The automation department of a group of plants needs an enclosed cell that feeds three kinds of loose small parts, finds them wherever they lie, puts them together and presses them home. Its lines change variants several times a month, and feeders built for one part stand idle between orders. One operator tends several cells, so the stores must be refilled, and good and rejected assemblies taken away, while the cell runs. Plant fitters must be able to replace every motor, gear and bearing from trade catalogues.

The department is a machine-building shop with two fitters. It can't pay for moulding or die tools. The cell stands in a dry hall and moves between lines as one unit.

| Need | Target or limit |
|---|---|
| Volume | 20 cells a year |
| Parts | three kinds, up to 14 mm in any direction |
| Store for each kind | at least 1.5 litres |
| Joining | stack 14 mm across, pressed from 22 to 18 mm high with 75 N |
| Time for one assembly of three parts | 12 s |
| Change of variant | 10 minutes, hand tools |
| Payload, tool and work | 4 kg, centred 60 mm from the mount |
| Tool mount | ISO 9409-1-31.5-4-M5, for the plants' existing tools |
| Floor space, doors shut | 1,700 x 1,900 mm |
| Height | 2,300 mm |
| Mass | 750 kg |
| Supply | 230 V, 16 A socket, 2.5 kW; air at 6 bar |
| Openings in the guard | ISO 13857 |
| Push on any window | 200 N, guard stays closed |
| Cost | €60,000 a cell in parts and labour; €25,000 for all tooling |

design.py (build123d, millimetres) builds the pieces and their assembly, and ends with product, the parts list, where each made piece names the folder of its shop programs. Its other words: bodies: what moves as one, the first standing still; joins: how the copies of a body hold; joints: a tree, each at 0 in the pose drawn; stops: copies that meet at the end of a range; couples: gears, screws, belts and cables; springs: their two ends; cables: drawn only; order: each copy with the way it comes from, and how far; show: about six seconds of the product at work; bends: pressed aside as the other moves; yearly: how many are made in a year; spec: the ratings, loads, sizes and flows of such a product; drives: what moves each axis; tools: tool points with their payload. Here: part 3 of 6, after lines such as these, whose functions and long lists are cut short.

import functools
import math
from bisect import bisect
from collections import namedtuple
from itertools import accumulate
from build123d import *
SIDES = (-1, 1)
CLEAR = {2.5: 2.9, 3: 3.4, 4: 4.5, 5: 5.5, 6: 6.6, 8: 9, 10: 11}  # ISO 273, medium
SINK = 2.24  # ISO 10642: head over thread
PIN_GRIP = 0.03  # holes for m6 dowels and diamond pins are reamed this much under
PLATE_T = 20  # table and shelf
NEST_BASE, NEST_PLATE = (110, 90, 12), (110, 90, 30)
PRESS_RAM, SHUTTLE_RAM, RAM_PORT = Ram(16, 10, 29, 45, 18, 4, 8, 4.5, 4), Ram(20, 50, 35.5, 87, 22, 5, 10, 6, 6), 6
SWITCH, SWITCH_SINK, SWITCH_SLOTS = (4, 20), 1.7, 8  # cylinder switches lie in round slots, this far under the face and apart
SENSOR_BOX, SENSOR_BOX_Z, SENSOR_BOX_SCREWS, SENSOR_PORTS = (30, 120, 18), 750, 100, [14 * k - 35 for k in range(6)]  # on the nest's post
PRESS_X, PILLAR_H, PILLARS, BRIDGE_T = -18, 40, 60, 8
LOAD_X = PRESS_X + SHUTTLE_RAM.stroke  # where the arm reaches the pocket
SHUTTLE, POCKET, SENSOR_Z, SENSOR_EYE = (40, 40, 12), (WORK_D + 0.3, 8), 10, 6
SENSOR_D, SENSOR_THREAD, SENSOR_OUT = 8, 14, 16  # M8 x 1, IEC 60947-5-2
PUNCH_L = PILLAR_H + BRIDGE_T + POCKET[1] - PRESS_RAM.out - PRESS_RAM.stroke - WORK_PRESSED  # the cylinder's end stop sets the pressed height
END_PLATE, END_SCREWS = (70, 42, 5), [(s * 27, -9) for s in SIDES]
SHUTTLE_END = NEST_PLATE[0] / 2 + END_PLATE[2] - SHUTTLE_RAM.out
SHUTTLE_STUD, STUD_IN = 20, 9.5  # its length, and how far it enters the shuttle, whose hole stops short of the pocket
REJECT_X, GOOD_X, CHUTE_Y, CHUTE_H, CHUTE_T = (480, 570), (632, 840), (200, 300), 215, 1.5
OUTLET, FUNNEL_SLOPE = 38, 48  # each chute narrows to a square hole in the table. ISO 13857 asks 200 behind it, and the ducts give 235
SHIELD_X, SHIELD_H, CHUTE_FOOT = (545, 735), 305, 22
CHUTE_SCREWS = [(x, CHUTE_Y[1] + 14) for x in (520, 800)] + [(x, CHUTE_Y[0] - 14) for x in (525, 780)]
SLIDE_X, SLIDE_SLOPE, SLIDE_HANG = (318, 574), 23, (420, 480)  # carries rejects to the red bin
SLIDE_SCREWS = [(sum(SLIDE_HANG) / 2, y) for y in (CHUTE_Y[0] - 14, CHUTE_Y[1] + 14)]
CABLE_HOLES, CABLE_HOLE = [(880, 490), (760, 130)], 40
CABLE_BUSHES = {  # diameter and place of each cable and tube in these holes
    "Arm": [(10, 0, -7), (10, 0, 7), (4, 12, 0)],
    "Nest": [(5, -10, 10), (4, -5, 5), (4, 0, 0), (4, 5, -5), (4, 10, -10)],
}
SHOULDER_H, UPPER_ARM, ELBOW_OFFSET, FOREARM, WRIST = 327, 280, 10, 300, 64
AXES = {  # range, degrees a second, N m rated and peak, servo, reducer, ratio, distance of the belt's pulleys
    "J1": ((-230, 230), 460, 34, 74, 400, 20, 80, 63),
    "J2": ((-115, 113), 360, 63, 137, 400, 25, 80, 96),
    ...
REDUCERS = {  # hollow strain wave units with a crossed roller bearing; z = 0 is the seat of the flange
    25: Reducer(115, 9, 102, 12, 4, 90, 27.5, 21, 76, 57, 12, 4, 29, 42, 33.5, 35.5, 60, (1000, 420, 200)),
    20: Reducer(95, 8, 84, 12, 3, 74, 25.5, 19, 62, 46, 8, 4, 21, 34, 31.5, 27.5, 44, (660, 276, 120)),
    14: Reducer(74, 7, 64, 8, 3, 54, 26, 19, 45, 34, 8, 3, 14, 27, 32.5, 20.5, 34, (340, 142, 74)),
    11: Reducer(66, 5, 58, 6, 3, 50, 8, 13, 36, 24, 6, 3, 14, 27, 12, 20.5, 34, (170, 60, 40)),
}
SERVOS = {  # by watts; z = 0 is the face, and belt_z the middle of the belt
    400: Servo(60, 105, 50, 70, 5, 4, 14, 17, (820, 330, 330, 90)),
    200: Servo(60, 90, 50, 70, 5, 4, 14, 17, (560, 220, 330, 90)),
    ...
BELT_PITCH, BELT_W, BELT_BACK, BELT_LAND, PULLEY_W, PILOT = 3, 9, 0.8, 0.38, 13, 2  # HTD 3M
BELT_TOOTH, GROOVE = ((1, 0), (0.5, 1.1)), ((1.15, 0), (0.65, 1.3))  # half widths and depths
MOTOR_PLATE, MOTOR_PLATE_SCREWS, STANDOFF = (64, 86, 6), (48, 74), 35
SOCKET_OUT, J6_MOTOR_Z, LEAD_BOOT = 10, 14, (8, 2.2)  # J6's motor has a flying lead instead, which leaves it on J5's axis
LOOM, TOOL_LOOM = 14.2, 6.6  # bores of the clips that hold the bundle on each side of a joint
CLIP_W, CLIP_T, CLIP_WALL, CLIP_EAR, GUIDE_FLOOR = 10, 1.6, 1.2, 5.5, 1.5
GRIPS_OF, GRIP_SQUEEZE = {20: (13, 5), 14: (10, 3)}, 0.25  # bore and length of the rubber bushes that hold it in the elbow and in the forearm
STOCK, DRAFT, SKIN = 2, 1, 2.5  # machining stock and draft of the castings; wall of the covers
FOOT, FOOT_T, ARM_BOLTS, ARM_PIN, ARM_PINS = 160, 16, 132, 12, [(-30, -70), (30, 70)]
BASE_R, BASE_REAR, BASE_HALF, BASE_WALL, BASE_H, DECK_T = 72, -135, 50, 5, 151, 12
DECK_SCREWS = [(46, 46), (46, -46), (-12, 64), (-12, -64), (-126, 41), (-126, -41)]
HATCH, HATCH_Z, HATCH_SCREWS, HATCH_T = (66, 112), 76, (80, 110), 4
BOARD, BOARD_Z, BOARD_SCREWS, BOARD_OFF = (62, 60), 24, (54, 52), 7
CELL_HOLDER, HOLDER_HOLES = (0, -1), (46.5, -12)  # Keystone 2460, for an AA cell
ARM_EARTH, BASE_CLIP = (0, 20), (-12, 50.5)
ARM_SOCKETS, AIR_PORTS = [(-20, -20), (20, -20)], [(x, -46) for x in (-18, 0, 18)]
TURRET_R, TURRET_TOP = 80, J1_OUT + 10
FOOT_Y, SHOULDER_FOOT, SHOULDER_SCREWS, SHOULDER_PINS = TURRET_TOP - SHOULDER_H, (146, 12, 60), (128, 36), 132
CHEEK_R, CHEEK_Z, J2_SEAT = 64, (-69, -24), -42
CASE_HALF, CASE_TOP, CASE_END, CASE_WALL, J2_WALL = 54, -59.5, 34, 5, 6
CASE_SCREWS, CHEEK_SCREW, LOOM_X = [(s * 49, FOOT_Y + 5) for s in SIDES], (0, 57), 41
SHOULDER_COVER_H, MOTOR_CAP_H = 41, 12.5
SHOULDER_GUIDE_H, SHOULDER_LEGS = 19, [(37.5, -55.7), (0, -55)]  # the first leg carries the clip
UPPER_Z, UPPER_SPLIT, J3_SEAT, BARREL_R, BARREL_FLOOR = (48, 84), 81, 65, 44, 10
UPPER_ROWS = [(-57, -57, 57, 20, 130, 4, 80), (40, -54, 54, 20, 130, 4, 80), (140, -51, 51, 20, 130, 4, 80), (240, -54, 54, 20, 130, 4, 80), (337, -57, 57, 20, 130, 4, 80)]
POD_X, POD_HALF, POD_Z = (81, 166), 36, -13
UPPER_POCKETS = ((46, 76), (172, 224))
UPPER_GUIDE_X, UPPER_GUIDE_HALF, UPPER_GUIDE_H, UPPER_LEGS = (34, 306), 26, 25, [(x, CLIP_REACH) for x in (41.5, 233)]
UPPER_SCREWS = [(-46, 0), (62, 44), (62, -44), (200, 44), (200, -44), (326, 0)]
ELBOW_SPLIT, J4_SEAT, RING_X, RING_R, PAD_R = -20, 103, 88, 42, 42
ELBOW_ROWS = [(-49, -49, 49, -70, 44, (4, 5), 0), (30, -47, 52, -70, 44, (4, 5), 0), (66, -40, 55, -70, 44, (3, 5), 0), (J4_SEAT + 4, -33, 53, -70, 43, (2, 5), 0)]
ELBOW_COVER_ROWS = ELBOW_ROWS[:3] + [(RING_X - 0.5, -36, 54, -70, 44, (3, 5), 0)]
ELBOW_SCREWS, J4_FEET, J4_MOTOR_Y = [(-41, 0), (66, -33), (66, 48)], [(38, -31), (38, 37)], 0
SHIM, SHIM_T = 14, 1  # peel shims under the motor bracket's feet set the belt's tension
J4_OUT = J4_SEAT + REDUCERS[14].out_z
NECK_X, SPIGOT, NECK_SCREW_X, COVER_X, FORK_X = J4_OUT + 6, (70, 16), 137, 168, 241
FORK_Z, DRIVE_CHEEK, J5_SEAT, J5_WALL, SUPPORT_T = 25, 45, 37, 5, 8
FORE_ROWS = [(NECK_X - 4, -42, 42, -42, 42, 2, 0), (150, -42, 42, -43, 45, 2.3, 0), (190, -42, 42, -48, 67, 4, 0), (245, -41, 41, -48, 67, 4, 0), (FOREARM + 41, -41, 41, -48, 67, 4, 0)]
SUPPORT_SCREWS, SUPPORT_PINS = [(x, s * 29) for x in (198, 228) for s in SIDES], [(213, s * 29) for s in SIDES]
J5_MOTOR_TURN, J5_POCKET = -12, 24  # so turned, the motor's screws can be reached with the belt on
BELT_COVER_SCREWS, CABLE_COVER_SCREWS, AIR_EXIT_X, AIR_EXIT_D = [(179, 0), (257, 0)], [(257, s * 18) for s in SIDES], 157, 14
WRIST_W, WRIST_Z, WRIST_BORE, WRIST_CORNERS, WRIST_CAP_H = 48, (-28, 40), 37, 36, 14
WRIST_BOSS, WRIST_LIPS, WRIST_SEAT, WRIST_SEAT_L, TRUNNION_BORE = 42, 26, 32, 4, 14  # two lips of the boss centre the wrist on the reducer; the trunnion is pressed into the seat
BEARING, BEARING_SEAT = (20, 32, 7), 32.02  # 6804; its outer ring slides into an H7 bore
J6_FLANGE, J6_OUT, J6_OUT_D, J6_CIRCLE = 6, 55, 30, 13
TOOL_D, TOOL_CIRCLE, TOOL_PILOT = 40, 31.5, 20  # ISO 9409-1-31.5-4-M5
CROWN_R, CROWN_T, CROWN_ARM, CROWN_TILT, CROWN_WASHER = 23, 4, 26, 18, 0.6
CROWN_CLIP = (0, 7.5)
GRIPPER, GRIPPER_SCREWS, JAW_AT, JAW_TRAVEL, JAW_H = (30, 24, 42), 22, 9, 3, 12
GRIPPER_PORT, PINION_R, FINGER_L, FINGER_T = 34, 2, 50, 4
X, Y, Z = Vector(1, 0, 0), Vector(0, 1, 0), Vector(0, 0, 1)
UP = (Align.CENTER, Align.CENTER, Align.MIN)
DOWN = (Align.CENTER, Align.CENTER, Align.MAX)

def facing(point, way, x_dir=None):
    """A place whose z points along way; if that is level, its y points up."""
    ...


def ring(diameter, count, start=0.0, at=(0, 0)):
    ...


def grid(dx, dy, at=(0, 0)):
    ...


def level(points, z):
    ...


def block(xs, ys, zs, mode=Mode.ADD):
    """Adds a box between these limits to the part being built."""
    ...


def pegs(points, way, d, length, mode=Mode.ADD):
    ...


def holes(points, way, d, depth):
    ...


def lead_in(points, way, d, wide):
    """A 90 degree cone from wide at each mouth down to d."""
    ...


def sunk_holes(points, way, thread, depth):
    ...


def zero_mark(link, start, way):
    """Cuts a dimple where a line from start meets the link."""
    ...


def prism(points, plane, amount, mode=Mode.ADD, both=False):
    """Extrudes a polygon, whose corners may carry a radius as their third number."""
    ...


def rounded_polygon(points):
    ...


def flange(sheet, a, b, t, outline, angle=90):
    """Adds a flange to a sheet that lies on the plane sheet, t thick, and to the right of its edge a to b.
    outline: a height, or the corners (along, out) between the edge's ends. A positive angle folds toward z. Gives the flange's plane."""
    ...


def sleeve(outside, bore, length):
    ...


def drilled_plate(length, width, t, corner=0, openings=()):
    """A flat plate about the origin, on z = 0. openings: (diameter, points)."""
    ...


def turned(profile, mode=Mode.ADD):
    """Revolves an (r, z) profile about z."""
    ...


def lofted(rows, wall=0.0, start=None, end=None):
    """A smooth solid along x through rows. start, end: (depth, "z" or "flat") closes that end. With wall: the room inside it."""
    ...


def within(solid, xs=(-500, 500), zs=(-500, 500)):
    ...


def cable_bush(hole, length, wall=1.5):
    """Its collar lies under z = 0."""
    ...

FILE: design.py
def make_shuttle():
    """Carries the work from under the arm to under the punch. The pocket is on the z axis, and the sensor looks up through its floor."""
    length, width, high = SHUTTLE
    end = SHUTTLE_END - LOAD_X
    with BuildPart() as shuttle:
        prism([(end - length, -width / 2, 3), (end, -width / 2, 3), (end, width / 2, 3), (end - length, width / 2, 3)], Plane.XY, high)
        holes([(0, 0, high)], -Z, *POCKET)
        lead_in([(0, 0, high)], -Z, POCKET[0], POCKET[0] + 1.6)
        holes([(0, 0, 0)], Z, SENSOR_EYE - 0.5, high)
        holes([(end, 0, high / 2)], -X, SHUTTLE_RAM.thread, STUD_IN + 2)
    return shuttle.part


def make_end_plate():
    """The rod passes along z; the nest plate lies against z = 0."""
    with BuildPart() as plate:
        add(drilled_plate(*END_PLATE, 3, [(SHUTTLE_RAM.rod + 3, [(0, 0)]), (CLEAR[5], END_SCREWS)]))
        sunk_holes(level(grid(SHUTTLE_RAM.pitch, SHUTTLE_RAM.pitch), 0), Z, SHUTTLE_RAM.screw, END_PLATE[2])
    return plate.part


def make_nest_sensor():
    """z = 0 is the nest plate's face. Its window looks along y, and so does the flat by which it is aimed."""
    r, eye = SENSOR_D / 2, -NEST_PLATE[1] / 2
    with BuildPart() as sensor:
        turned([(0, eye - 5), (r, eye - 5), (r, SENSOR_OUT), (0, SENSOR_OUT)])
        for zs in ((eye - 3, eye + 3), (SENSOR_OUT - 6, SENSOR_OUT)):
            block((-r, r), (r - 0.8, r), zs, Mode.SUBTRACT)
    return sensor.part


def make_sensor_box():
    with BuildPart() as box:
        add(drilled_plate(*SENSOR_BOX, 4, [(CLEAR[6], [(0, s * SENSOR_BOX_SCREWS / 2) for s in SIDES])]))
        holes([(0, s * SENSOR_BOX_SCREWS / 2, 9) for s in SIDES], Z, 11, SENSOR_BOX[2])
        pegs([(0, y, SENSOR_BOX[2]) for y in SENSOR_PORTS], Z, 9, 20)  # M8 plugs
    return box.part


def make_cylinder_switch():
    """It lies along z from 0."""
    with BuildPart() as switch:
        Cylinder(SWITCH[0] / 2, SWITCH[1], align=UP)
    return switch.part


def make_gripper_switch():
    return make_cylinder_switch()


def switch_seats(ram):
    """Where the two switches begin, so that each lies over the piston at one end of its stroke."""
    return [(ram.side / 2 - SWITCH_SINK, s * SWITCH_SLOTS / 2, 17.5 + travel - SWITCH[1] / 2) for s, travel in zip(SIDES, (0, ram.stroke))]


def make_press_pillar():
    return sleeve(10, CLEAR[5], PILLAR_H)


def make_press_bridge():
    screws = grid(PRESS_RAM.pitch, PRESS_RAM.pitch)
    return drilled_plate(PRESS_RAM.side + 3, PILLARS + 14, BRIDGE_T, 4, [(CLEAR[5], [(0, s * PILLARS / 2) for s in SIDES]), (CLEAR[PRESS_RAM.screw], screws), (14, [(0, 0)])])


def ram_ports(ram, out=0):
    return [(-ram.side / 2 - out, 0, z) for z in (RAM_PORT, ram.length - RAM_PORT)]


def ram_body(ram):
    """The rod leaves it at z = 0, downward."""
    with BuildPart() as body:
        add(drilled_plate(ram.side, ram.side, ram.length, 4))
        holes([(0, 0, 0)], Z, ram.rod + 0.1, 12)
        holes(level(grid(ram.pitch, ram.pitch), 0), Z, ram.screw, 10)
        holes([(0, 0, 12)], Z, ram.bore, 11 + ram.stroke)
        holes([(x, y, 0) for x, y, z in switch_seats(ram)], Z, SWITCH[0], ram.length)
        pegs(ram_ports(ram), -X, 9, 12)  # fittings
    return body.part


def ram_rod(ram):
    """Drawn in: the piston is at the top."""
    piston, r, seat = 12 + ram.stroke, ram.bore / 2 - 0.05, ram.thread + 6 - ram.out
    with BuildPart() as rod:
        turned([(ram.thread / 2, -ram.out), (ram.rod / 2, -ram.out), (ram.rod / 2, piston), (r, piston), (r, piston + 11), (0, piston + 11), (0, seat), (ram.thread / 2, seat)])
    return rod.part


def make_press_cylinder():
    return ram_body(PRESS_RAM)


def make_press_rod():
    return ram_rod(PRESS_RAM)


def make_shuttle_cylinder():
    return ram_body(SHUTTLE_RAM)


def make_shuttle_rod():
    return ram_rod(SHUTTLE_RAM)


def make_shuttle_stud():
    with BuildPart() as stud:
        Cylinder(SHUTTLE_RAM.thread / 2, SHUTTLE_STUD, align=DOWN)
    return stud.part


PUNCH = [(0, 0), (5.5, 0), (6, -0.5), (6, 0.5 - PUNCH_L), (5.5, -PUNCH_L), (0, -PUNCH_L)]


def make_punch_stud():
    with BuildPart() as stud:
        Cylinder(2, 16, align=DOWN)
    return stud.part


def make_press_punch():
    with BuildPart() as punch:
        turned(PUNCH)
        holes([(0, 0, 0)], -Z, 4, 11)
    return punch.part


# ---- Chutes


def duct(xs, screw_x):
    """Front and sides, with a foot. The origin is on the table, under the middle of the front."""
    half, deep, t = (xs[1] - xs[0]) / 2, CHUTE_Y[1] - CHUTE_Y[0], CHUTE_T
    front, x = Plane.XZ.offset(-t), screw_x - sum(xs) / 2
    with BuildPart() as walls:
        block((2 * t - half, half - 2 * t), (0, t), (2 * t, CHUTE_H))
        flange(front, (2 * t - half, 2 * t), (2 * t - half, CHUTE_H), t, deep - 2 * t, -90)
        flange(front, (half - 2 * t, CHUTE_H), (half - 2 * t, 2 * t), t, deep - 2 * t, -90)
        flange(front, (x + 25, 2 * t), (x - 25, 2 * t), t, [(0, CHUTE_FOOT, 4), (50, CHUTE_FOOT, 4)])
        holes([(x, -14, 0)], Z, CLEAR[6], t)
    return walls.part


def make_reject_duct():
    return duct(REJECT_X, CHUTE_SCREWS[2][0])


def make_good_duct():
    return duct(GOOD_X, CHUTE_SCREWS[3][0])


def funnel_corners(xs):
    """The foot and the head of a funnel's valley. The origin is on the table, in the duct's inner corner over the hole."""
    foot = Vector(OUTLET, OUTLET, 0)
    far = Vector(xs[1] - xs[0] - 2 * CHUTE_T, CHUTE_Y[1] - CHUTE_Y[0] - CHUTE_T, 0)
    return foot, far + Z * round((far - foot).length * math.tan(math.radians(FUNNEL_SLOPE)))


def funnel(xs):
    """Two slopes, folded from one blank, that meet in a valley and run down to the hole."""
    (foot, head), t = funnel_corners(xs), CHUTE_T
    side, back = Y.cross(head - foot).normalized() * -1, X.cross(head - foot).normalized()
    sheet, angle, length = Plane(foot, head - foot, side), side.get_angle(back), (head - foot).length
    setback, relief = 2 * t * math.tan(math.radians(angle / 2)), 4
    flat = lambda plane, p: tuple(plane.to_local_coords(Vector(p)))[:2]
    with BuildPart() as plate:
        prism([(relief, -setback), flat(sheet, (foot.X, 0, 0)), (*flat(sheet, (head.X, 0, head.Z)), 5), (length - relief, -setback)], sheet, t)
        wing = Plane(foot, head - foot, back)
        outline = [(u - relief, v - setback) for u, v in (flat(wing, (0, foot.Y, 0)), flat(wing, (0, head.Y, head.Z)))]
        flange(sheet, (relief, -setback), (length - relief, -setback), t, outline, angle)
    return plate.part


def make_reject_funnel():
    return funnel(REJECT_X)


def make_good_funnel():
    return funnel(GOOD_X)


def make_chute_back():
    t, left, right = CHUTE_T, REJECT_X[0], GOOD_X[1]
    with BuildPart() as back:
        prism([(left, 2 * t), (right, 2 * t), (right, CHUTE_H), (SHIELD_X[1], CHUTE_H), (SHIELD_X[1], SHIELD_H, 4), (SHIELD_X[0], SHIELD_H, 4), (SHIELD_X[0], CHUTE_H), (left, CHUTE_H)], Plane.XZ.offset(-t), t)
        flange(Plane.XZ.offset(-t), (right, 2 * t), (left, 2 * t), t, CHUTE_FOOT, -90)
        holes([(x, y - CHUTE_Y[1], 0) for x, y in CHUTE_SCREWS[:2]], Z, CLEAR[6], t)
    return back.part


def make_reject_slide():
    """The origin is on the table's underside, at the slide's head."""
    t, half, slope = CHUTE_T, (CHUTE_Y[1] - CHUTE_Y[0]) / 2 - 2 * CHUTE_T, math.radians(SLIDE_SLOPE)
    floor, length = Plane(Pos(0, 0, -3 * t) * Rot(0, -SLIDE_SLOPE, 0)), (SLIDE_X[1] - SLIDE_X[0]) / math.cos(slope)
    with BuildPart() as slide:
        prism([(0, -half), (0, half), (-length, half), (-length, -half)], floor, t)
        for s in SIDES:
            start = Vector(-length if s > 0 else 0, s * half, 0)
            on_wall = lambda p: (s * (p.X - start.X), p.Z - 2 * t)
            ears = [on_wall(floor.to_local_coords(Vector(x - SLIDE_X[1], 0, -2 * t))) for x in SLIDE_HANG]
            outline = [on_wall(Vector(-length, 0, 32)), *ears, on_wall(Vector(-30, 0, 12)), on_wall(Vector(0, 0, 2 * t + 0.5))][::s]
            wall = flange(floor, tuple(start)[:2], (start.X + s * length, s * half), t, outline)
            flange(wall, *ears[::s], t, CHUTE_FOOT, -90)
        holes([(x - SLIDE_X[1], y - sum(CHUTE_Y) / 2, 0) for x, y in SLIDE_SCREWS], -Z, CLEAR[6], t)
    return slide.part


def table_bush(use):
    """Fills a hole in the table round its cables, which enter through slits from the rim. Its collar lies on z = 0."""
    r = CABLE_HOLE / 2
    with BuildPart() as bush:
        turned([(0, -PLATE_T), (r, -PLATE_T), (r, 0), (r + 4, 0), (r + 4, 2), (0, 2)])
        for d, x, y in CABLE_BUSHES[use]:
            holes([(x, y, -PLATE_T)], Z, d + 0.2, PLATE_T + 2)
    return bush.part


def make_arm_cable_bush():
    return table_bush("Arm")


def make_nest_cable_bush():
    return table_bush("Nest")




def make_reducer_housing(size):
    """The circular spline with the outer race, seals and grease."""
    r = REDUCERS[size]
    with BuildPart() as housing:
        turned([(r.hub / 2 + 0.1, -r.depth), (r.body / 2 - 0.6, -r.depth), (r.body / 2 - 0.02, 0.6 - r.depth), (r.body / 2 - 0.02, 0), (r.flange / 2, 0), (r.flange / 2, r.thick),
                (r.body / 2, r.thick), (r.body / 2, r.out_z - 3), (r.out / 2 + 0.1, r.out_z - 3), (r.out / 2 + 0.1, 0), (r.hub / 2 + 0.1, 0)])
        holes(level(ring(r.circle, r.count, 180 / r.count), 0), Z, CLEAR[r.screw], r.thick)
    return housing.part


def make_reducer_output(size):
    """The flexspline with the inner race."""
    r = REDUCERS[size]
    with BuildPart() as output:
        turned([(r.hub / 2 + 0.1, 0.1), (r.out / 2, 0.1), (r.out / 2, r.out_z - 0.5), (r.out / 2 - 0.5, r.out_z), (r.bore / 2, r.out_z), (r.bore / 2, 4.1), (r.hub / 2 + 0.1, 4.1)])
        holes(level(output_screws(size), r.out_z), -Z, r.out_screw, 8)
    return output.part


def make_reducer_input(size):
    """The wave generator on its hollow shaft."""
    r = REDUCERS[size]
    with BuildPart() as shaft:
        turned([(r.bore / 2, -r.hub_z), (r.hub / 2 - 0.4, -r.hub_z), (r.hub / 2, 0.4 - r.hub_z), (r.hub / 2, 4), (r.bore / 2, 4)])
        holes(level(ring(r.hub_circle, 3), -r.hub_z), Z, 3, 7)
    return shaft.part


def output_screws(size):
    r = REDUCERS[size]
    return ring(r.out_circle, r.out_count, 180 / r.out_count)


def reducer_seat(size, at, way, depth):
    """Cuts a unit's bore, with its lead-in, and its threads. way: into the link."""
    r, frame = REDUCERS[size], facing(at, -way)
    holes([at], way, r.body, depth)
    lead_in([at], way, r.body, r.body + 1)
    holes([spot(frame, p) for p in level(ring(r.circle, r.count, 180 / r.count), 0)], way, r.screw, min(depth, 3 * r.screw + 2))


def pitch_radius(teeth):
    return teeth * BELT_PITCH / (2 * math.pi)


def toothed(teeth):
    """Adds a pulley's rim about z = 0."""
    tip, radius = pitch_radius(teeth) - BELT_LAND, pitch_radius(teeth)
    groove = [(-u, depth) for u, depth in GROOVE] + list(GROOVE[::-1])
    prism([polar(tip - depth, 90 + math.degrees((k * BELT_PITCH + u) / radius)) for k in range(teeth) for u, depth in groove], Plane.XY, PULLEY_W / 2 - 1, both=True)


def make_reducer_pulley(size):
    """Its pilot, on +z, takes the reducer's hub."""
    r = REDUCERS[size]
    with BuildPart() as pulley:
        toothed(r.teeth)
        Cylinder(pitch_radius(r.teeth) - 1.8, PULLEY_W)
        holes([(0, 0, PULLEY_W / 2)], -Z, r.bore, PULLEY_W)
        holes([(0, 0, PULLEY_W / 2)], -Z, r.hub + 0.04, PILOT)
        holes(level(ring(r.hub_circle, 3), -PULLEY_W / 2), Z, CLEAR[3], PULLEY_W)
        holes(level(ring(r.hub_circle, 3), -PULLEY_W / 2), Z, 5.8, 3)
    return pulley.part


def make_motor_pulley(teeth):
    shaft = next(SERVOS[a[4]].shaft for a in AXES.values() if a[7] and REDUCERS[a[5]].teeth == teeth)
    with BuildPart() as pulley:
        toothed(teeth)
        for s in SIDES:
            pegs([(0, 0, s * PULLEY_W / 2)], Z * -s, round(2 * pitch_radius(teeth) + 4), 1)
        Hole(shaft / 2 + 0.01)
        holes([(0, 0, 0)], X, 4, 40)
    return pulley.part


def make_belt(length):
    """Round two equal pulleys, at the origin and on +x."""
    teeth, apart = next((REDUCERS[a[5]].teeth, a[7]) for a in AXES.values() if a[7] and belt_length(a) == length)
    radius, tooth = pitch_radius(teeth), [(-u, depth) for u, depth in BELT_TOOTH] + list(BELT_TOOTH[::-1])

    def along(s, depth):
        half, s = divmod(s % length, length / 2)
        r, turn = radius - BELT_LAND - depth, max(s - apart, 0) / radius
        x, y = min(s, apart) + r * math.sin(turn), r * math.cos(turn)
        return (apart - x, -y) if half else (x, y)

    with BuildPart() as belt:
        with BuildSketch():
            SlotCenterPoint((apart / 2, 0), (apart, 0), 2 * (radius + BELT_BACK))
            add(rounded_polygon([along(k * BELT_PITCH + u, depth) for k in range(length // BELT_PITCH) for u, depth in tooth]), mode=Mode.SUBTRACT)
        extrude(amount=BELT_W / 2, both=True)
    return belt.part


def belt_length(axis):
    return REDUCERS[axis[5]].teeth * BELT_PITCH + 2 * axis[7]


def servo_screws(watts):
    return ring(SERVOS[watts].circle, SERVOS[watts].count, 45)


def servo_cuts(watts):
    """Where the stator ends, and where the brake ends."""
    m = SERVOS[watts]
    return 0.6 * m.frame + 12 - m.length, 0.2 * m.frame + 8 - m.length


def servo_body(frame, low, high, bore):
    prism([(i * frame / 2, j * frame / 2, 0.18 * frame) for i, j in ((-1, -1), (1, -1), (1, 1), (-1, 1))], Plane.XY.offset(low), high - low)
    holes([(0, 0, low)], Z, bore, high - low)


def make_servo_stator(watts):
    m, (end, _) = SERVOS[watts], servo_cuts(watts)
    with BuildPart() as stator:
        servo_body(m.frame, end, 0, m.shaft + 0.2)
        pegs([(0, 0, 0)], Z, m.pilot, 2.5)
        holes([(0, 0, 0)], Z, m.shaft + 0.2, 2.5)
        holes([(0, 0, end + 3)], Z, m.frame / 2 + 0.6, -end - 9)
        if m.belt_z:
            holes(level(servo_screws(watts), 0), -Z, m.screw, 9)
        else:
            pegs([(-m.frame / 2, 0, J6_MOTOR_Z - WRIST_Z[1])], -X, *LEAD_BOOT)
    return stator.part


def make_servo_rotor(watts):
    m, (end, back) = SERVOS[watts], servo_cuts(watts)
    tip = m.belt_z + PULLEY_W / 2 + 0.5
    with BuildPart() as rotor:
        turned([(0, back), (m.shaft / 2, back), (m.shaft / 2, end + 4), (m.frame / 4, end + 4), (m.frame / 4, -7), (m.shaft / 2, -7), (m.shaft / 2, tip - 0.5), (m.shaft / 2 - 0.5, tip), (0, tip)])
        if m.belt_z:
            block((m.shaft / 2 - 1, m.shaft), (-m.shaft, m.shaft), (m.belt_z - 5, tip), Mode.SUBTRACT)  # flat for the set screw
    return rotor.part


def make_servo_brake(watts):
    m, (end, back) = SERVOS[watts], servo_cuts(watts)
    with BuildPart() as brake:
        servo_body(m.frame - 1, back, end, m.shaft + 0.2)
    return brake.part

def make_servo_encoder(watts):
    """Its keyed socket for power, brake and encoder stands out on -x."""
    m, (_, back) = SERVOS[watts], servo_cuts(watts)
    with BuildPart() as cap:
        turned([(0, -m.length), (0.42 * m.frame, -m.length, 3), (0.42 * m.frame, back), (m.shaft / 2 + 1, back), (m.shaft / 2 + 1, back - 1), (0, back - 1)])
        if m.belt_z:
            block((-m.frame / 2 - SOCKET_OUT, 0), (-6, 6), (back - 11, back - 1))
    return cap.part


def make_motor_plate():
    return drilled_plate(*MOTOR_PLATE, 5, [(SERVOS[400].pilot + 0.3, [(0, 0)]), (CLEAR[5], servo_screws(400)), (6.6, grid(*MOTOR_PLATE_SCREWS))])


def make_standoff():
    with BuildPart() as post:
        with BuildSketch():
            RegularPolygon(4, 6, major_radius=False)
        extrude(amount=-STANDOFF)
        pegs([(0, 0, 0)], Z, 5, 8)
        holes([(0, 0, -STANDOFF)], Z, 5, 12)
    return post.part


def make_cable_liner(size):
    """Stands still in the hollow shaft, so that the cables don't touch it. z = 0 is the reducer's seat."""
    r = REDUCERS[size]
    low, high = PILOT - r.hub_z - PULLEY_W, r.out_z + 3
    with BuildPart() as liner:
        turned([(r.bore / 2 - 1.4, low, 0.4), (r.bore / 2 - 0.55, low), (r.bore / 2 - 0.55, high), (r.bore / 2 - 1.4, high, 0.4)])
    return liner.part


def make_loom_grip(size):
    """Its collar lies under z = 0."""
    (bore, length), r = GRIPS_OF[size], REDUCERS[size].bore / 2 - 0.5
    with BuildPart() as grip:
        turned([(bore / 2, -6), (r + 2, -6), (r + 2, 0), (r + GRIP_SQUEEZE, 0), (r + GRIP_SQUEEZE, length), (bore / 2, length)])
    return grip.part


def p_clip(bore):
    """Its ear lies on z = 0, with the screw at the origin; the loop is on +x, and the bundle runs along y."""
    middle = [(bore / 2 + CLIP_EAR, -CLIP_W / 2, bore / 2 + CLIP_WALL + 0.1)]
    with BuildPart() as clip:
        block((-CLIP_W / 2, middle[0][0]), (-CLIP_W / 2, CLIP_W / 2), (0, CLIP_T))
        pegs(middle, Y, bore + 2 * CLIP_WALL, CLIP_W)
        holes(middle, Y, bore, CLIP_W)
        holes([(0, 0, 0)], Z, 5.3, CLIP_T)
    return clip.part


def make_loom_clip():
    return p_clip(LOOM)


def make_tool_clip():
    return p_clip(TOOL_LOOM)


def guide_legs(points, way, height):
    """Adds the legs of a loom guide, which stand on z = 0."""
    pegs(level(points, 0), way, 8, height)
    holes(level(points, 0), way, CLEAR[4], height + GUIDE_FLOOR)


def output_face(size, at, way, depth, sunk=False):
    """Cuts the holes by which a link is screwed to a reducer's output, and the bore for the liner. at: on the inner face; way: toward the reducer."""
    r = REDUCERS[size]
    points = [spot(facing(at, -way), p) for p in level(output_screws(size), 0)]
    holes([at], way, r.bore - 1, depth)
    holes([Vector(at) + way * depth], way, r.out + 0.04, PILOT)
    sunk_holes(points, way, r.out_screw, depth) if sunk else holes(points, way, CLEAR[r.out_screw], depth)


# ---- Base


def base_outline(inset=0.0, rear=None):
    with BuildSketch(mode=Mode.PRIVATE) as outline:
        Circle(BASE_R - inset)
        add(rounded_polygon([(0, inset - BASE_HALF), (0, BASE_HALF - inset), (rear or BASE_REAR, BASE_HALF - inset, 6), (rear or BASE_REAR, inset - BASE_HALF, 6)]))
        fillet([v for v in outline.vertices() if -BASE_R < v.X < -20], 20 + inset)
    return outline.sketch


def drafted(outline, end, parting, stock=0):
    """Adds a wall that has this outline at end and swells toward the mould's parting. Stock lengthens it past end."""
    slope = math.tan(math.radians(DRAFT))
    extrude(Plane.XY.offset(parting) * outline(-abs(end - parting) * slope), amount=abs(end - parting) + stock, dir=Z * math.copysign(1, end - parting), taper=DRAFT)


def base_casting(stock=0):
    """The outer body, and the cores with their prints."""
    with BuildPart() as outer:
        drafted(lambda inset: base_outline(inset, BASE_REAR + inset - STOCK), BASE_H, -STOCK, stock)
        with BuildSketch(Plane.XY.offset(-STOCK)):
            RectangleRounded(FOOT, FOOT, 14)
        extrude(amount=FOOT_T + STOCK, taper=DRAFT)
        if not stock:
            block((-200, 200), (-200, 200), (-10, 0), Mode.SUBTRACT)
            block((-200, BASE_REAR), (-200, 200), (0, 200), Mode.SUBTRACT)
    with BuildPart() as core:
        extrude(Plane.XY.offset(-20) * base_outline(BASE_WALL, BASE_REAR + 8), amount=BASE_H + 40)
        holes(level(DECK_SCREWS, -20), Z, 12, BASE_H + 40)
        holes(level(ARM_PINS, -20), Z, 24, 20 + FOOT_T)
        prism([(HATCH_Z + i * (HATCH[1] / 2 - 4), j * (HATCH[0] / 2 - 4), 6) for i, j in ((-1, -1), (1, -1), (1, 1), (-1, 1))], Plane((BASE_REAR + 9, 0, 0), Z, -X), 30)
    return outer.part, [core.part]


def cast_shape(casting):
    outer, cores = casting
    add(outer)
    for core in cores:
        add(core, mode=Mode.SUBTRACT)


def make_arm_base():
    with BuildPart() as base:
        cast_shape(base_casting())
        holes(level(grid(ARM_BOLTS, ARM_BOLTS), 0), Z, CLEAR[10], FOOT_T)
        holes(level(ARM_PINS, 0), Z, ARM_PIN + 0.02, 11)
        holes(level(DECK_SCREWS, BASE_H), -Z, 5, 16)
        extrude(Plane.YZ.offset(BASE_REAR) * Pos(0, HATCH_Z) * rounded_polygon([(i * HATCH[0] / 2, j * HATCH[1] / 2, 5.5) for i, j in ((-1, -1), (1, -1), (1, 1), (-1, 1))]), amount=9, mode=Mode.SUBTRACT)
        holes([(BASE_REAR, y, z) for y, z in grid(*HATCH_SCREWS, (0, HATCH_Z))], X, 4, 12)
    return base.part


def make_deck():
    with BuildPart() as deck:
        extrude(base_outline(), amount=DECK_T)
        reducer_seat(20, (0, 0, DECK_T), -Z, DECK_T)
        holes(level(DECK_SCREWS, 0), Z, CLEAR[5], DECK_T)
        holes(level(DECK_SCREWS, DECK_T), -Z, 9.5, 5.5)
        holes(level([*grid(*MOTOR_PLATE_SCREWS, (-AXES["J1"][7], 0)), BASE_CLIP], 0), Z, 5, DECK_T)
        zero_mark(deck, (TURRET_R, 0, DECK_T / 2), -X)
    return deck.part


def make_connector_plate():
    openings = [(CLEAR[4], grid(*HATCH_SCREWS)), (3, grid(*BOARD_SCREWS, (0, BOARD_Z))), (20.4, ARM_SOCKETS), (10.4, AIR_PORTS), (CLEAR[5], [ARM_EARTH])]
    return drilled_plate(HATCH_SCREWS[0] + 10, HATCH[1] + 14, HATCH_T, 5, openings)


def make_arm_socket():
    """A keyed socket with its plug."""
    with BuildPart() as socket:
        turned([(0, -14), (10, -14), (10, 0), (13, 0), (13, 18), (11, 20), (11, 42), (7, 48), (0, 48)])
    return socket.part


def make_air_port():
    with BuildPart() as port:
        turned([(1, -14), (5, -14), (5, 0), (7, 0), (7, 3), (5.5, 3), (5.5, 12), (2, 12), (2, 0), (1, 0)])
    return port.part


def make_board_spacer():
    return sleeve(6, CLEAR[3], BOARD_OFF)


def make_brake_board():
    return drilled_plate(*BOARD, 1.6, 0, [(3.2, grid(*BOARD_SCREWS)), (2.6, grid(*HOLDER_HOLES, CELL_HOLDER)[::3])])


def turret_profile():
    r, web = REDUCERS[20], 5
    return [(r.bore / 2 - 0.5, 0), (r.bore / 2 - 0.5, web), (48, web), (48, 10), (TURRET_R - 3, 10), (TURRET_R, 7), (TURRET_R, -14), (TURRET_R - 3, -17), (58, -17), (58, -PILOT), (r.out / 2 + 0.02, -PILOT), (r.out / 2 + 0.02, 0)]


def make_turret():
    """z = 0 is the face of J1's output."""
    with BuildPart() as turret:
        turned(turret_profile())
        sunk_holes(level(output_screws(20), 5), -Z, 4, 5)
        holes(level(grid(*SHOULDER_SCREWS), 10), -Z, 6, 18)
        holes([(s * SHOULDER_PINS / 2, 0, 10) for s in SIDES], -Z, 5 - PIN_GRIP, 8)
        zero_mark(turret, (TURRET_R + 5, 0, -9), -X)
    return turret.part


# ---- Shoulder


def cheek_outline(inset=0.0):
    with BuildSketch(mode=Mode.PRIVATE) as outline:
        Circle(CHEEK_R - inset)
        add(rounded_polygon([(inset - CASE_HALF, 0), (CASE_HALF - inset, 0), (CASE_HALF - inset, FOOT_Y + inset), (inset - CASE_HALF, FOOT_Y + inset)]))
        fillet([v for v in outline.vertices() if -CHEEK_R < v.Y < -10], 80 + inset)
    return outline.sketch


def case_outline(inset=0.0, lower=0.0, drop=0.0):
    half, top, foot = CASE_HALF - inset, CASE_TOP - inset, FOOT_Y + inset - drop
    return rounded_polygon([(-half, top, 20 - inset), (half, top, 20 - inset), (half, foot, lower), (-half, foot, lower)])


def shoulder_casting(stock=0):
    r, (back, face) = REDUCERS[25], CHEEK_Z
    half, high, wide = SHOULDER_FOOT[0] / 2, SHOULDER_FOOT[1], SHOULDER_FOOT[2] / 2
    with BuildPart() as outer:
        drafted(cheek_outline, back, face, stock)
        drafted(case_outline, CASE_END, face, stock)
        block((-half, half), (FOOT_Y - 3, FOOT_Y + high), (-wide, wide))
        block((-CASE_HALF, CASE_HALF), (FOOT_Y - 3, FOOT_Y + 1), (back - stock, CASE_END + stock))
        block((-100, 100), (FOOT_Y - 10, FOOT_Y - stock), (-100, 100), Mode.SUBTRACT)
    with BuildPart() as sole:  # an outside core gives the foot its square faces
        block((-half - 15, half + 15), (FOOT_Y - 20, FOOT_Y + high + 6), (back - 15, CASE_END + 15))
        block((-CASE_HALF, CASE_HALF), (FOOT_Y, FOOT_Y + 30), (back - 15, CASE_END + 15), Mode.SUBTRACT)
        add(outer.part, mode=Mode.SUBTRACT)
    with BuildPart() as room:
        extrude(Plane.XY.offset(back + J2_WALL + stock) * case_outline(CASE_WALL, 14), amount=CASE_END - back + 20)
    with BuildPart() as bore:
        turned([(0, back - 20), (r.body / 2 - stock - 1, back - 20), (r.body / 2 - stock - 1, J2_SEAT + stock), (r.flange / 2 - 2, J2_SEAT + stock), (r.flange / 2 - 2, face + 20), (0, face + 20)])
    return outer.part, [room.part, bore.part] + [sole.part] * bool(stock)


def make_shoulder():
    r, (back, face), motor = REDUCERS[25], CHEEK_Z, (0, -AXES["J2"][7])
    with BuildPart() as shoulder:
        cast_shape(shoulder_casting())
        holes([(0, 0, J2_SEAT)], Z, r.flange + 2, face - J2_SEAT)
        reducer_seat(25, (0, 0, J2_SEAT), -Z, J2_SEAT - back)
        holes([(*motor, back)], Z, SERVOS[400].pilot + 1.5, J2_WALL)  # oversize, to tension the belt
        holes([(x + motor[0], y + motor[1], back) for x, y in servo_screws(400)], Z, 6.6, J2_WALL)
        holes([(LOOM_X, motor[1], back)], Z, 16, J2_WALL)
        holes([(18, FOOT_Y, 0)], Y, 61, 16)
        holes([(x, FOOT_Y, z) for x, z in grid(*SHOULDER_SCREWS)], Y, CLEAR[6], SHOULDER_FOOT[1])
        holes([(s * SHOULDER_PINS / 2, FOOT_Y, 0) for s in SIDES], Y, 5.02, SHOULDER_FOOT[1])
        holes(level([*CASE_SCREWS, CHEEK_SCREW], back), Z, 3, 11)
        holes(level(CASE_SCREWS, CASE_END), -Z, 3, 11)
        holes(level(SHOULDER_LEGS, back), Z, 4, 13)
        zero_mark(shoulder, (CHEEK_R + 5, 0, face - 5), -X)
    return shoulder.part


def cover_screws(points, z, way, height):
    """Cuts the holes of a cover's bosses; the heads bear 6 from the rim."""
    holes(level(points, z), way, CLEAR[3], height)
    holes([Vector(*p, z) + way * 6 for p in points], way, 6.5, height)


def hood(outline, height, radius, way, screws):
    """A printed cover: outline(inset) stands on z = 0 and is rounded over at height."""
    shapes = []
    for inset in (0, SKIN):
        with BuildPart() as shape:
            extrude(outline(inset), amount=height - inset, dir=way)
            rim = [e for e in shape.faces().sort_by(Axis((0, 0, 0), way))[-1].edges() if e.center().Y > FOOT_Y + inset + 0.1]
            fillet(rim, radius - inset)
        shapes.append(shape.part)
    with BuildPart() as room:
        add(shapes[1])
        holes(level(screws, 0), way, 9.6, height)
    with BuildPart() as cover:
        add(shapes[0])
        add(room.part, mode=Mode.SUBTRACT)
        cover_screws(screws, 0, way, height)
    return cover.part


def make_shoulder_cover():
    return hood(cheek_outline, SHOULDER_COVER_H, 9, -Z, [*CASE_SCREWS, CHEEK_SCREW])


def make_motor_cap():
    return hood(case_outline, MOTOR_CAP_H, 5, Z, CASE_SCREWS)


def make_shoulder_loom_guide():
    """A floor between J2's belt and the bundle."""
    with BuildPart() as guide:
        prism([(-31, -112, 8), (30, -112, 4), (30, -80, 3), (49, -80, 4), (49, 31, 25), (-31, 31, 25)], Plane.XY.offset(-SHOULDER_GUIDE_H), -GUIDE_FLOOR)
        holes([(0, 0, -SHOULDER_GUIDE_H)], -Z, REDUCERS[25].bore - 2, GUIDE_FLOOR)
        guide_legs(SHOULDER_LEGS, -Z, SHOULDER_GUIDE_H)
    return guide.part


# ---- Upper arm


def upper_loft(wall=0.0):
    return lofted(tuple(UPPER_ROWS), wall, (57, "z"), (57, "z"))


def upper_casting(stock=0):
    (low, high), r, face = UPPER_Z, REDUCERS[20], J2_SEAT + REDUCERS[25].out_z
    rounded = lambda xs, half, radius: [(xs[0], -half, radius), (xs[1], -half, radius), (xs[1], half, radius), (xs[0], half, radius)]
    with BuildPart() as pod:
        extrude(Plane.XY.offset(POD_Z) * rounded_polygon(rounded(POD_X, POD_HALF, 12)), amount=low - POD_Z + 5, taper=-1.5)
        fillet(pod.faces().sort_by(Axis.Z)[0].edges(), 7)
    with BuildPart() as outer:
        add(within(upper_loft(), zs=(low, high + stock)))
        turned([(0, face - PILOT - stock), (BARREL_R, face - PILOT - stock), (BARREL_R + 2, low - 8, 20), (BARREL_R + 7, low + 2), (0, low + 2)])
        add(pod.part)
    top, cores = high + 20, []
    for outline, floor in [(rounded((POD_X[0] + 5, POD_X[1] - 4), POD_HALF - 4, 8), POD_Z + 5)] + [(rounded(xs, 38, 8), low + 5) for xs in UPPER_POCKETS]:
        with BuildPart() as core:
            prism(outline, Plane.XY.offset(floor), top - floor)
            fillet(core.faces().sort_by(Axis.Z)[0].edges(), 3)
        cores.append(core.part)
    with BuildPart() as barrel:
        pegs([(0, 0, face + BARREL_FLOOR + stock)], Z, 2 * BARREL_R - 10, top - face - BARREL_FLOOR - stock)
    with BuildPart() as bore:
        pegs([(UPPER_ARM, 0, low - 20)], Z, r.flange - 2, J3_SEAT - stock - low + 20)
        pegs([(UPPER_ARM, 0, low)], Z, r.body - 2 * stock - 2, top - low)
    return outer.part, [*cores, barrel.part, bore.part]


def make_upper_arm():
    (low, high), face = UPPER_Z, J2_SEAT + REDUCERS[25].out_z
    with BuildPart() as arm:
        cast_shape(upper_casting())
        output_face(25, (0, 0, face + BARREL_FLOOR), -Z, BARREL_FLOOR)
        holes([(UPPER_ARM, 0, low)], Z, REDUCERS[20].flange + 3, J3_SEAT - low)
        reducer_seat(20, (UPPER_ARM, 0, J3_SEAT), Z, high - J3_SEAT)
        holes(level(grid(*MOTOR_PLATE_SCREWS, (UPPER_ARM - AXES["J3"][7], 0)), high), -Z, 5, 15)
        holes(level(UPPER_SCREWS, high), -Z, 3, 11)
        holes(level(UPPER_LEGS, high), -Z, 4, 11)
        zero_mark(arm, (0, -CHEEK_R, face + 4), Y)
        zero_mark(arm, (UPPER_ARM + 70, 0, low + 5), -X)
    return arm.part


def shell(outer, room, screws, z, way):
    """A printed cover: a cut of a loft, hollowed, with bosses that stand on z."""
    with BuildPart() as hollow:
        add(room)
        holes([Vector(*p, z) - way for p in screws], way, 9, 60)
    with BuildPart() as cover:
        add(outer)
        add(hollow.part, mode=Mode.SUBTRACT)
        cover_screws(screws, z, way, 60)
    return cover.part


def upper_cover(xs):
    screws = [p for p in UPPER_SCREWS if xs[0] < p[0] < xs[1]]
    return shell(within(upper_loft(), xs, (UPPER_Z[1], 200)), upper_loft(SKIN), screws, UPPER_Z[1], Z)


def make_lower_arm_cover():
    return upper_cover((-100, UPPER_SPLIT - 0.2))


def make_upper_arm_cover():
    return upper_cover((UPPER_SPLIT + 0.2, 400))


def make_upper_loom_guide():
    """A trough between J3's belt and the bundle, with a hole for J3's loom and one over its axis."""
    floor, half = UPPER_GUIDE_H, UPPER_GUIDE_HALF
    with BuildPart() as guide:
        block(UPPER_GUIDE_X, (-half, half), (floor, floor + 6))
        block(UPPER_GUIDE_X, (GUIDE_FLOOR - half, half - GUIDE_FLOOR), (floor + GUIDE_FLOOR, floor + 6), Mode.SUBTRACT)
        holes([(UPPER_ARM - AXES["J3"][7] - 37, 0, floor)], Z, 16, GUIDE_FLOOR)
        holes([(UPPER_ARM, 0, floor)], Z, REDUCERS[20].bore + 3, GUIDE_FLOOR)
        guide_legs(UPPER_LEGS, Z, floor)
    return guide.part


# ---- Elbow


def elbow_casting(stock=0):
    face, rows = J3_SEAT - REDUCERS[20].out_z, tuple(ELBOW_ROWS)
    with BuildPart() as outer:
        add(within(lofted(rows, 0, (49, "z")), (-100, J4_SEAT + stock), (ELBOW_SPLIT - stock, 100)))
        pegs([(RING_X, ELBOW_OFFSET, 0)], X, 2 * RING_R, J4_SEAT - RING_X + stock)
        prism([(RING_X, ELBOW_SPLIT - STOCK), (RING_X + 0.6, -50), (RING_X - 1, -50)], Plane.XZ, 60, Mode.SUBTRACT, both=True)  # draft
        turned([(0, 10), (PAD_R + 1, 10), (PAD_R - stock / 40, face + PILOT + stock), (0, face + PILOT + stock)])
    with BuildPart() as core:
        add(within(lofted(rows, 5, (49, "z")), (-100, RING_X - 1), (ELBOW_SPLIT - 22, face - 12)))
        pegs([(RING_X - 5, ELBOW_OFFSET, 0)], X, REDUCERS[14].body - 2 * stock - 2, 45)
        pegs([(J4_SEAT + stock, ELBOW_OFFSET, 0)], X, 100, 25)
        holes(level(ELBOW_SCREWS, ELBOW_SPLIT - stock), Z, 10, 70)
        holes(level(J4_FEET, ELBOW_SPLIT - stock), Z, 23, 70)
    return outer.part, [core.part]


def make_elbow():
    face = J3_SEAT - REDUCERS[20].out_z
    with BuildPart() as elbow:
        cast_shape(elbow_casting())
        holes([(0, 0, face - 12)], Z, 58, 4)
        output_face(20, (0, 0, face - 8), Z, 8)
        reducer_seat(14, (J4_SEAT, ELBOW_OFFSET, 0), -X, J4_SEAT - RING_X + 1)
        holes(level(ELBOW_SCREWS, ELBOW_SPLIT), Z, 3, 11)
        holes(level(J4_FEET, ELBOW_SPLIT), Z, 4, 13)
        zero_mark(elbow, (0, 70, face - 2), -Y)
        zero_mark(elbow, (J4_SEAT - 4, 70, 0), -Y)
    return elbow.part


def j4_motor():
    """The middle of the motor's face, in the elbow's frame."""
    belt = J4_SEAT - REDUCERS[14].hub_z + PILOT - PULLEY_W / 2
    return belt - SERVOS[100].belt_z, J4_MOTOR_Y, -math.sqrt(AXES["J4"][7] ** 2 - (ELBOW_OFFSET - J4_MOTOR_Y) ** 2)


def make_motor_bracket():
    (x, y, z), t = j4_motor(), 3
    face, top = Plane.YZ.offset(x), ELBOW_SPLIT - SHIM_T - 2 * t
    with BuildPart() as bracket:
        prism([(-38, top), (-23, top), (-21, z + 21), (21, z + 21), (27, top), (45, top), (45, top - 4), (23, z - 21, 4), (-23, z - 21, 4), (-38, top - 4)], face, t)
        for a, b in ((-38, -23), (27, 45)):
            flange(face, (a, top), (b, top), t, [(0, 18, 4), (b - a, 18, 4)], -90)
        holes([(x, y, z)], X, SERVOS[100].pilot + 0.3, t)
        holes([(x, y + u, z + v) for u, v in servo_screws(100)], X, CLEAR[4], t)
        holes(level(J4_FEET, ELBOW_SPLIT - SHIM_T), -Z, CLEAR[5], t)
    return bracket.part


def make_peel_shim():
    """Its slot opens toward -x, so that it slides in under a slackened foot."""
    with BuildPart() as shim:
        add(drilled_plate(SHIM, SHIM, SHIM_T, 1, [(CLEAR[4], [(0, 0)])]))
        block((-SHIM, 0), (-CLEAR[4] / 2, CLEAR[4] / 2), (0, SHIM_T), Mode.SUBTRACT)
    return shim.part


def make_elbow_cover():
    ends = (49, "z"), (10, "flat")
    with BuildPart() as cover:
        add(shell(within(lofted(tuple(ELBOW_COVER_ROWS), 0, *ends), zs=(-100, ELBOW_SPLIT)), lofted(tuple(ELBOW_COVER_ROWS), SKIN, *ends), ELBOW_SCREWS, ELBOW_SPLIT, -Z))
        holes([(RING_X, ELBOW_OFFSET, 0)], -X, REDUCERS[14].body + 2, 12)
    return cover.part


# ---- Forearm


def hub_profile():
    r, (spigot, long) = REDUCERS[14], SPIGOT
    return [(6.5, 0), (6.5, 6), (27, 6), (27, 6 + long), (spigot / 2 - 0.8, 6 + long), (spigot / 2 - 0.03, 5.2 + long), (spigot / 2 - 0.03, 6), (RING_R, 6), (RING_R, 1 - r.out_z),
            (38, 1 - r.out_z), (38, -PILOT), (r.out / 2 + 0.02, -PILOT), (r.out / 2 + 0.02, 0)]


def neck_ways():
    return [Vector(*p) for p in ring(2, 4, 45)]


def make_forearm_hub():
    """z = 0 is the face of J4's output."""
    with BuildPart() as hub:
        turned(hub_profile())
        holes(level(output_screws(14), 0), Z, CLEAR[3], 6)
        for way in neck_ways():
            holes([way * (SPIGOT[0] / 2) + Z * (NECK_SCREW_X - J4_OUT)], -way, 4, 9)
        zero_mark(hub, (RING_R + 5, 0, -13), -X)
    return hub.part


def fore_loft(wall=0.0):
    return lofted(tuple(FORE_ROWS), wall, None, (41, "z"))


def forearm_casting(stock=0):
    with BuildPart() as outer:
        add(fore_loft())
        block((0, NECK_X - stock), (-60, 60), (-80, 80), Mode.SUBTRACT)
        for face, s in ((DRIVE_CHEEK, 1), (-FORK_Z, -1)):  # the steps for the covers, with draft
            prism([(COVER_X, face + s * stock), (400, face + s * stock), (400, face + s * 50), (COVER_X - 1, face + s * 50), (COVER_X, face + s * (STOCK + 0.5))], Plane.XZ, 60, Mode.SUBTRACT, both=True)
        block((FORK_X, 400), (-60, 60), (-80, FORK_Z - stock), Mode.SUBTRACT)
    with BuildPart() as core:
        pegs([(NECK_X - 25, 0, 0)], X, SPIGOT[0] - 6, 25 + COVER_X - NECK_X - 4)
        pegs([(NECK_X - stock, 0, 0)], -X, 100, 25)
        prism([(COVER_X - 8, -J5_POCKET, 4), (FORK_X - 5, -J5_POCKET, 8), (FORK_X - 5, J5_POCKET, 8), (COVER_X - 8, J5_POCKET, 4)], Plane.XY.offset(-20), 50)
        prism([(COVER_X + 4, -J5_POCKET, 8), (FORK_X - 5, -J5_POCKET, 8), (FORK_X - 5, J5_POCKET, 8), (COVER_X + 4, J5_POCKET, 8)], Plane.XY.offset(-50), 50 + DRIVE_CHEEK - J5_WALL - stock)
    with BuildPart() as fork:
        block((FORK_X, FOREARM + 60), (-55, 55), (-35, FORK_Z - stock))
    return outer.part, [core.part, fork.part]


def make_forearm():
    r, motor = REDUCERS[11], FOREARM - AXES["J5"][7]
    with BuildPart() as forearm:
        cast_shape(forearm_casting())
        holes([(NECK_X, 0, 0)], X, SPIGOT[0], SPIGOT[1] + 1)
        lead_in([(NECK_X, 0, 0)], X, SPIGOT[0], SPIGOT[0] + 1)
        for way in (Vector(0, v.X, v.Y) for v in neck_ways()):
            mouth = [way * (RING_R + 1.5) + X * NECK_SCREW_X]
            holes(mouth, -way, CLEAR[4], 10)
            lead_in(mouth, -way, CLEAR[4], SINK * 4 + 4)
        holes([(FOREARM, 0, FORK_Z)], Z, r.flange + 1, J5_SEAT - FORK_Z)
        reducer_seat(11, (FOREARM, 0, J5_SEAT), Z, DRIVE_CHEEK - J5_SEAT)
        holes([(motor, 0, DRIVE_CHEEK)], -Z, SERVOS[50].pilot + 1, J5_WALL)  # oversize, to tension the belt
        holes([spot(Pos(motor, 0, DRIVE_CHEEK) * Rot(0, 0, J5_MOTOR_TURN), (x, y, 0)) for x, y in servo_screws(50)], -Z, 5.5, J5_WALL)
        holes(level(BELT_COVER_SCREWS, DRIVE_CHEEK), -Z, 3, 11)
        holes(level(SUPPORT_SCREWS, -FORK_Z), Z, 4, 14)
        holes(level(SUPPORT_PINS, -FORK_Z), Z, 5 - PIN_GRIP, 8)
        holes([(AIR_EXIT_X, 50, 0)], -Y, AIR_EXIT_D, 25)
        zero_mark(forearm, (FOREARM, 60, FORK_Z + 5), -Y)
    return forearm.part


def make_belt_cover():
    return shell(within(fore_loft(), (COVER_X + 0.5, 400), (DRIVE_CHEEK, 100)), fore_loft(SKIN), BELT_COVER_SCREWS, DRIVE_CHEEK, Z)


def make_cable_cover():
    with BuildPart() as cover:
        add(shell(within(fore_loft(), (COVER_X + 0.5, 400), (-100, -FORK_Z)), fore_loft(SKIN), CABLE_COVER_SCREWS, -FORK_Z - SUPPORT_T, -Z))
        holes(level(CABLE_COVER_SCREWS, -FORK_Z - SUPPORT_T), Z, 10, SUPPORT_T)
    return cover.part


def make_support_cheek():
    """z = 0 lies on the forearm."""
    with BuildPart() as cheek:
        prism([(192, -34.5, 3), (236, -34.5), (256, -31), (FOREARM + 31, -31, 30), (FOREARM + 31, 31, 30), (256, 31), (236, 34.5), (192, 34.5, 3), (192, 22, 2), (233, 22, 4), (233, -22, 4), (192, -22, 2)], Plane.XY, -SUPPORT_T)
        sunk_holes(level(SUPPORT_SCREWS, -SUPPORT_T), Z, 4, SUPPORT_T)
        holes(level(SUPPORT_PINS, 0), -Z, 5.02, SUPPORT_T)
        holes(level(CABLE_COVER_SCREWS, 0), -Z, 3, SUPPORT_T)
        holes([(FOREARM, 0, 0)], -Z, BEARING_SEAT, SUPPORT_T)
        lead_in([(FOREARM, 0, 0)], -Z, BEARING_SEAT, BEARING_SEAT + 0.8)
    return cheek.part


def trunnion_profile():
    """Its stub points along z from the wrist's side, z = 0."""
    r, stub, rim, end = TRUNNION_BORE / 2, BEARING[0] / 2, WRIST_SEAT / 2 + 0.02, 1 + BEARING[2]
    return [(r, 0.8 - WRIST_SEAT_L), (r + 0.8, -WRIST_SEAT_L), (rim - 0.5, -WRIST_SEAT_L), (rim, 0.5 - WRIST_SEAT_L), (rim, 0), (stub + 1.5, 0), (stub + 1.5, 1), (stub, 1), (stub, end - 0.5), (stub - 0.5, end), (r + 0.8, end), (r, end - 0.8)]


def make_trunnion():
    with BuildPart() as trunnion:
        turned(trunnion_profile())
    return trunnion.part


def make_trunnion_bush():
    return cable_bush(TRUNNION_BORE, 12, 1)


def make_air_bush():
    return cable_bush(AIR_EXIT_D, 10)


def make_wrist_bearing_inner():
    return sleeve(23.8, BEARING[0], BEARING[2])


def make_wrist_bearing_outer():
    return sleeve(BEARING[1], 24, BEARING[2])


# ---- Wrist and tool


def make_wrist():
    half, (low, high) = WRIST_W / 2, WRIST_Z
    with BuildPart() as wrist:
        with BuildSketch(Plane.XY.offset(low)):
            RectangleRounded(WRIST_W, WRIST_W, 5)
        extrude(amount=high - low)
        holes([(0, 0, low)], Z, WRIST_BORE, high - low)
        lead_in([(0, 0, high)], -Z, WRIST_BORE, WRIST_BORE + 1)
        pegs([(half, 0, 0)], X, WRIST_BOSS, PILOT)
        for s in SIDES:
            block((half, half + PILOT), (s * WRIST_LIPS / 2, s * half), WRIST_Z, Mode.SUBTRACT)
        holes([(half, 0, 0)], X, REDUCERS[11].out + 0.04, PILOT)
        holes([(-half, 0, 0)], X, WRIST_SEAT, WRIST_SEAT_L)
        lead_in([(-half, 0, 0)], X, WRIST_SEAT, 32.8)
        holes([(-half, 0, 0)], X, 30, WRIST_W - 5)
        holes([(half, y, z) for z, y in output_screws(11)], -X, CLEAR[3], 5)
        holes(level(grid(WRIST_CORNERS, WRIST_CORNERS), high), -Z, 3, 11)
        holes(level(wrist_cap_screws(), low), Z, 3, 11)
        zero_mark(wrist, (half - 7, -WRIST_W, 0), Y)
        zero_mark(wrist, (0, -WRIST_W, high - 4), Y)
    return wrist.part


def wrist_cap_screws():
    return [(s * WRIST_CORNERS / 2, s * WRIST_CORNERS / 2) for s in SIDES]


def make_wrist_cap():
    with BuildPart() as cap:
        with BuildSketch():
            RectangleRounded(WRIST_W, WRIST_W, 5)
        extrude(amount=-WRIST_CAP_H)
        fillet(cap.faces().sort_by(Axis.Z)[0].edges(), 4.5)
        holes([(0, 0, 0)], -Z, WRIST_BORE, WRIST_CAP_H - SKIN)
        cover_screws(wrist_cap_screws(), 0, -Z, WRIST_CAP_H)
    return cap.part


def make_wrist_gear_housing():
    """z = 0 is the seat of its flange."""
    with BuildPart() as housing:
        add(drilled_plate(WRIST_W - 2, WRIST_W - 2, J6_FLANGE, 5, [(CLEAR[3], grid(WRIST_CORNERS, WRIST_CORNERS))]))
        pegs([(0, 0, -J6_MOTOR_Z)], Z, WRIST_BORE - 0.04, J6_OUT - WRIST_Z[1] + 11)
        holes([(0, 0, 0)], Z, J6_OUT_D + 0.2, 20)
        holes([(0, 0, -J6_MOTOR_Z)], Z, SERVOS[30].pilot + 0.1, J6_MOTOR_Z)
    return housing.part


def make_wrist_gear_output():
    top = J6_OUT - WRIST_Z[1]
    with BuildPart() as output:
        turned([(0, 0.1), (J6_OUT_D / 2, 0.1), (J6_OUT_D / 2, top - 0.5), (J6_OUT_D / 2 - 0.5, top), (0, top)])
        holes(level(ring(J6_CIRCLE, 4, 45), top), -Z, 3, 8)
    return output.part


def make_wrist_gear_input():
    with BuildPart() as generator:
        turned([(2.5, -11), (9.9, -11), (9.9, 0), (0, 0), (0, -7), (2.5, -7)])
    return generator.part


def flange_profile():
    top = WRIST - J6_OUT
    return [(2, 0), (2, 4), (TOOL_PILOT / 2, 4), (TOOL_PILOT / 2, top), (TOOL_D / 2 - 0.5, top), (TOOL_D / 2, top - 0.5), (TOOL_D / 2, -PILOT), (J6_OUT_D / 2 + 0.02, -PILOT), (J6_OUT_D / 2 + 0.02, 0)]


def make_tool_flange():
    top = WRIST - J6_OUT
    with BuildPart() as plate:
        turned(flange_profile())
        sunk_holes(level(ring(J6_CIRCLE, 4, 45), 4), -Z, 3, 4)  # flush, to leave the bore to the tool's spigot
        holes(level(ring(TOOL_CIRCLE, 4, 45), top), -Z, 5, top - 1)
        holes([(-TOOL_CIRCLE / 2, 0, top)], -Z, 4.98, 6)
        zero_mark(plate, (0, -TOOL_D, 2), Y)
    return plate.part


def make_crown_washer():
    return sleeve(9, 5.3, CROWN_WASHER)


def crown_arm(k):
    """The frame of a gripper on the crown: y points outward."""
    pivot = Pos(0, 0, -CROWN_T)
    return Rot(0, 0, 120 * k - 90) * Pos(0, CROWN_R, 0) * pivot * Rot(-CROWN_TILT, 0, 0) * pivot.inverse() * Pos(0, CROWN_ARM / 2, CROWN_T)


def make_tool_crown():
    half = GRIPPER[0] / 2
    corners = [tuple(spot(Rot(0, 0, 120 * k - 90), (s * half, CROWN_R, 0))[:2]) for k in range(3) for s in (1, -1)]
    with BuildPart() as crown:
        prism(corners, Plane.XY, CROWN_T)
        for k in range(3):
            flange(Plane.XY, corners[2 * k + 1], corners[2 * k], CROWN_T, [(0, CROWN_ARM, 3), (2 * half, CROWN_ARM, 3)], -CROWN_TILT)
            holes([spot(crown_arm(k), (s * GRIPPER_SCREWS / 2, 0, 1)) for s in SIDES], heading(crown_arm(k), -Z), CLEAR[3], CROWN_T + 2)
        holes(level(ring(TOOL_CIRCLE, 4, 45), 0), Z, CLEAR[5], CROWN_T)
        holes([(-TOOL_CIRCLE / 2, 0, 0)], Z, 5.02, CROWN_T)
        holes([(*CROWN_CLIP, 0)], Z, 4, CROWN_T)
    return crown.part


def make_gripper_body():
    with BuildPart() as body:
        add(drilled_plate(*GRIPPER, 2))
        block((-GRIPPER[0] / 2, GRIPPER[0] / 2), (-4.1, 4.1), (GRIPPER[2] - 6, GRIPPER[2]), Mode.SUBTRACT)  # guide
        holes([(0, s * (GRIPPER[1] / 2 - SWITCH_SINK), 0) for s in SIDES], Z, SWITCH[0], GRIPPER[2] - 12)  # slots for the switch
        holes([(s * GRIPPER_SCREWS / 2, 0, 0) for s in SIDES], Z, 3, 8)
        holes([(0, 0, GRIPPER[2] - 12)], Z, 2 * PINION_R + 0.1, 6)
        pegs([(0, -GRIPPER[1] / 2, GRIPPER_PORT)], -Y, 7, 6)  # fitting
    return body.part


def make_gripper_jaw():
    """The jaw on +x, open, with its rack."""
    top = GRIPPER[2]
    with BuildPart() as jaw:
        block((JAW_AT - 2.5, JAW_AT + 5.5), (-4, 4), (top - 5.9, top))
        block((-0.3, JAW_AT), (PINION_R + 0.1, 4), (top - 5.9, top - 1))
        block((JAW_AT - 2.5, JAW_AT + 2.5), (-4, 4), (top, top + JAW_H))
        holes([(JAW_AT + 2.5, 0, top + z) for z in (3.2, 9.2)], -X, 3, 5)
    return jaw.part


def make_gripper_counter_jaw():
    return make_gripper_jaw()


def make_gripper_pinion():
    with BuildPart() as pinion:
        pegs([(0, 0, GRIPPER[2] - 12)], Z, 2 * PINION_R, 11)
    return pinion.part


def make_finger():
    """It lies on z = 0, along y; the tip is stepped in."""
    with BuildPart() as finger:
        block((-4, 4), (0, FINGER_L), (0, FINGER_T))
        block((-4, 4), (JAW_H, FINGER_L), (-3, 0))
        holes([(0, y, 0) for y in (3, 9)], Z, CLEAR[3], FINGER_T)
    return finger.part


# ============================== Where each copy goes, and in which order


AT, PIECES, EARTHS, BODIES = {}, {}, {}, {"cell": []}
JOINS, JOINTS, STOPS, COUPLES, DRIVES, BENDS, SPRINGS, CABLES = [], [], [], [], [], [], [], []
STANDARD = {"Cap": "ISO4762", "Button": "ISO7380", "Countersunk": "ISO10642", "Set": "ISO4026"}


def made(material, finish, *names, **words):
    for name in names:
        PIECES[name] = {"folder": name.lower().replace(" ", "_"), "material": material, "finish": finish, **words}


def bought(name, sold_as, material, finish, grams, threads=(), **words):
    PIECES[name] = {"bought": sold_as, "material": material, "finish": finish, "grams": grams, **({"threads": list(threads)} if threads else {}), **words}
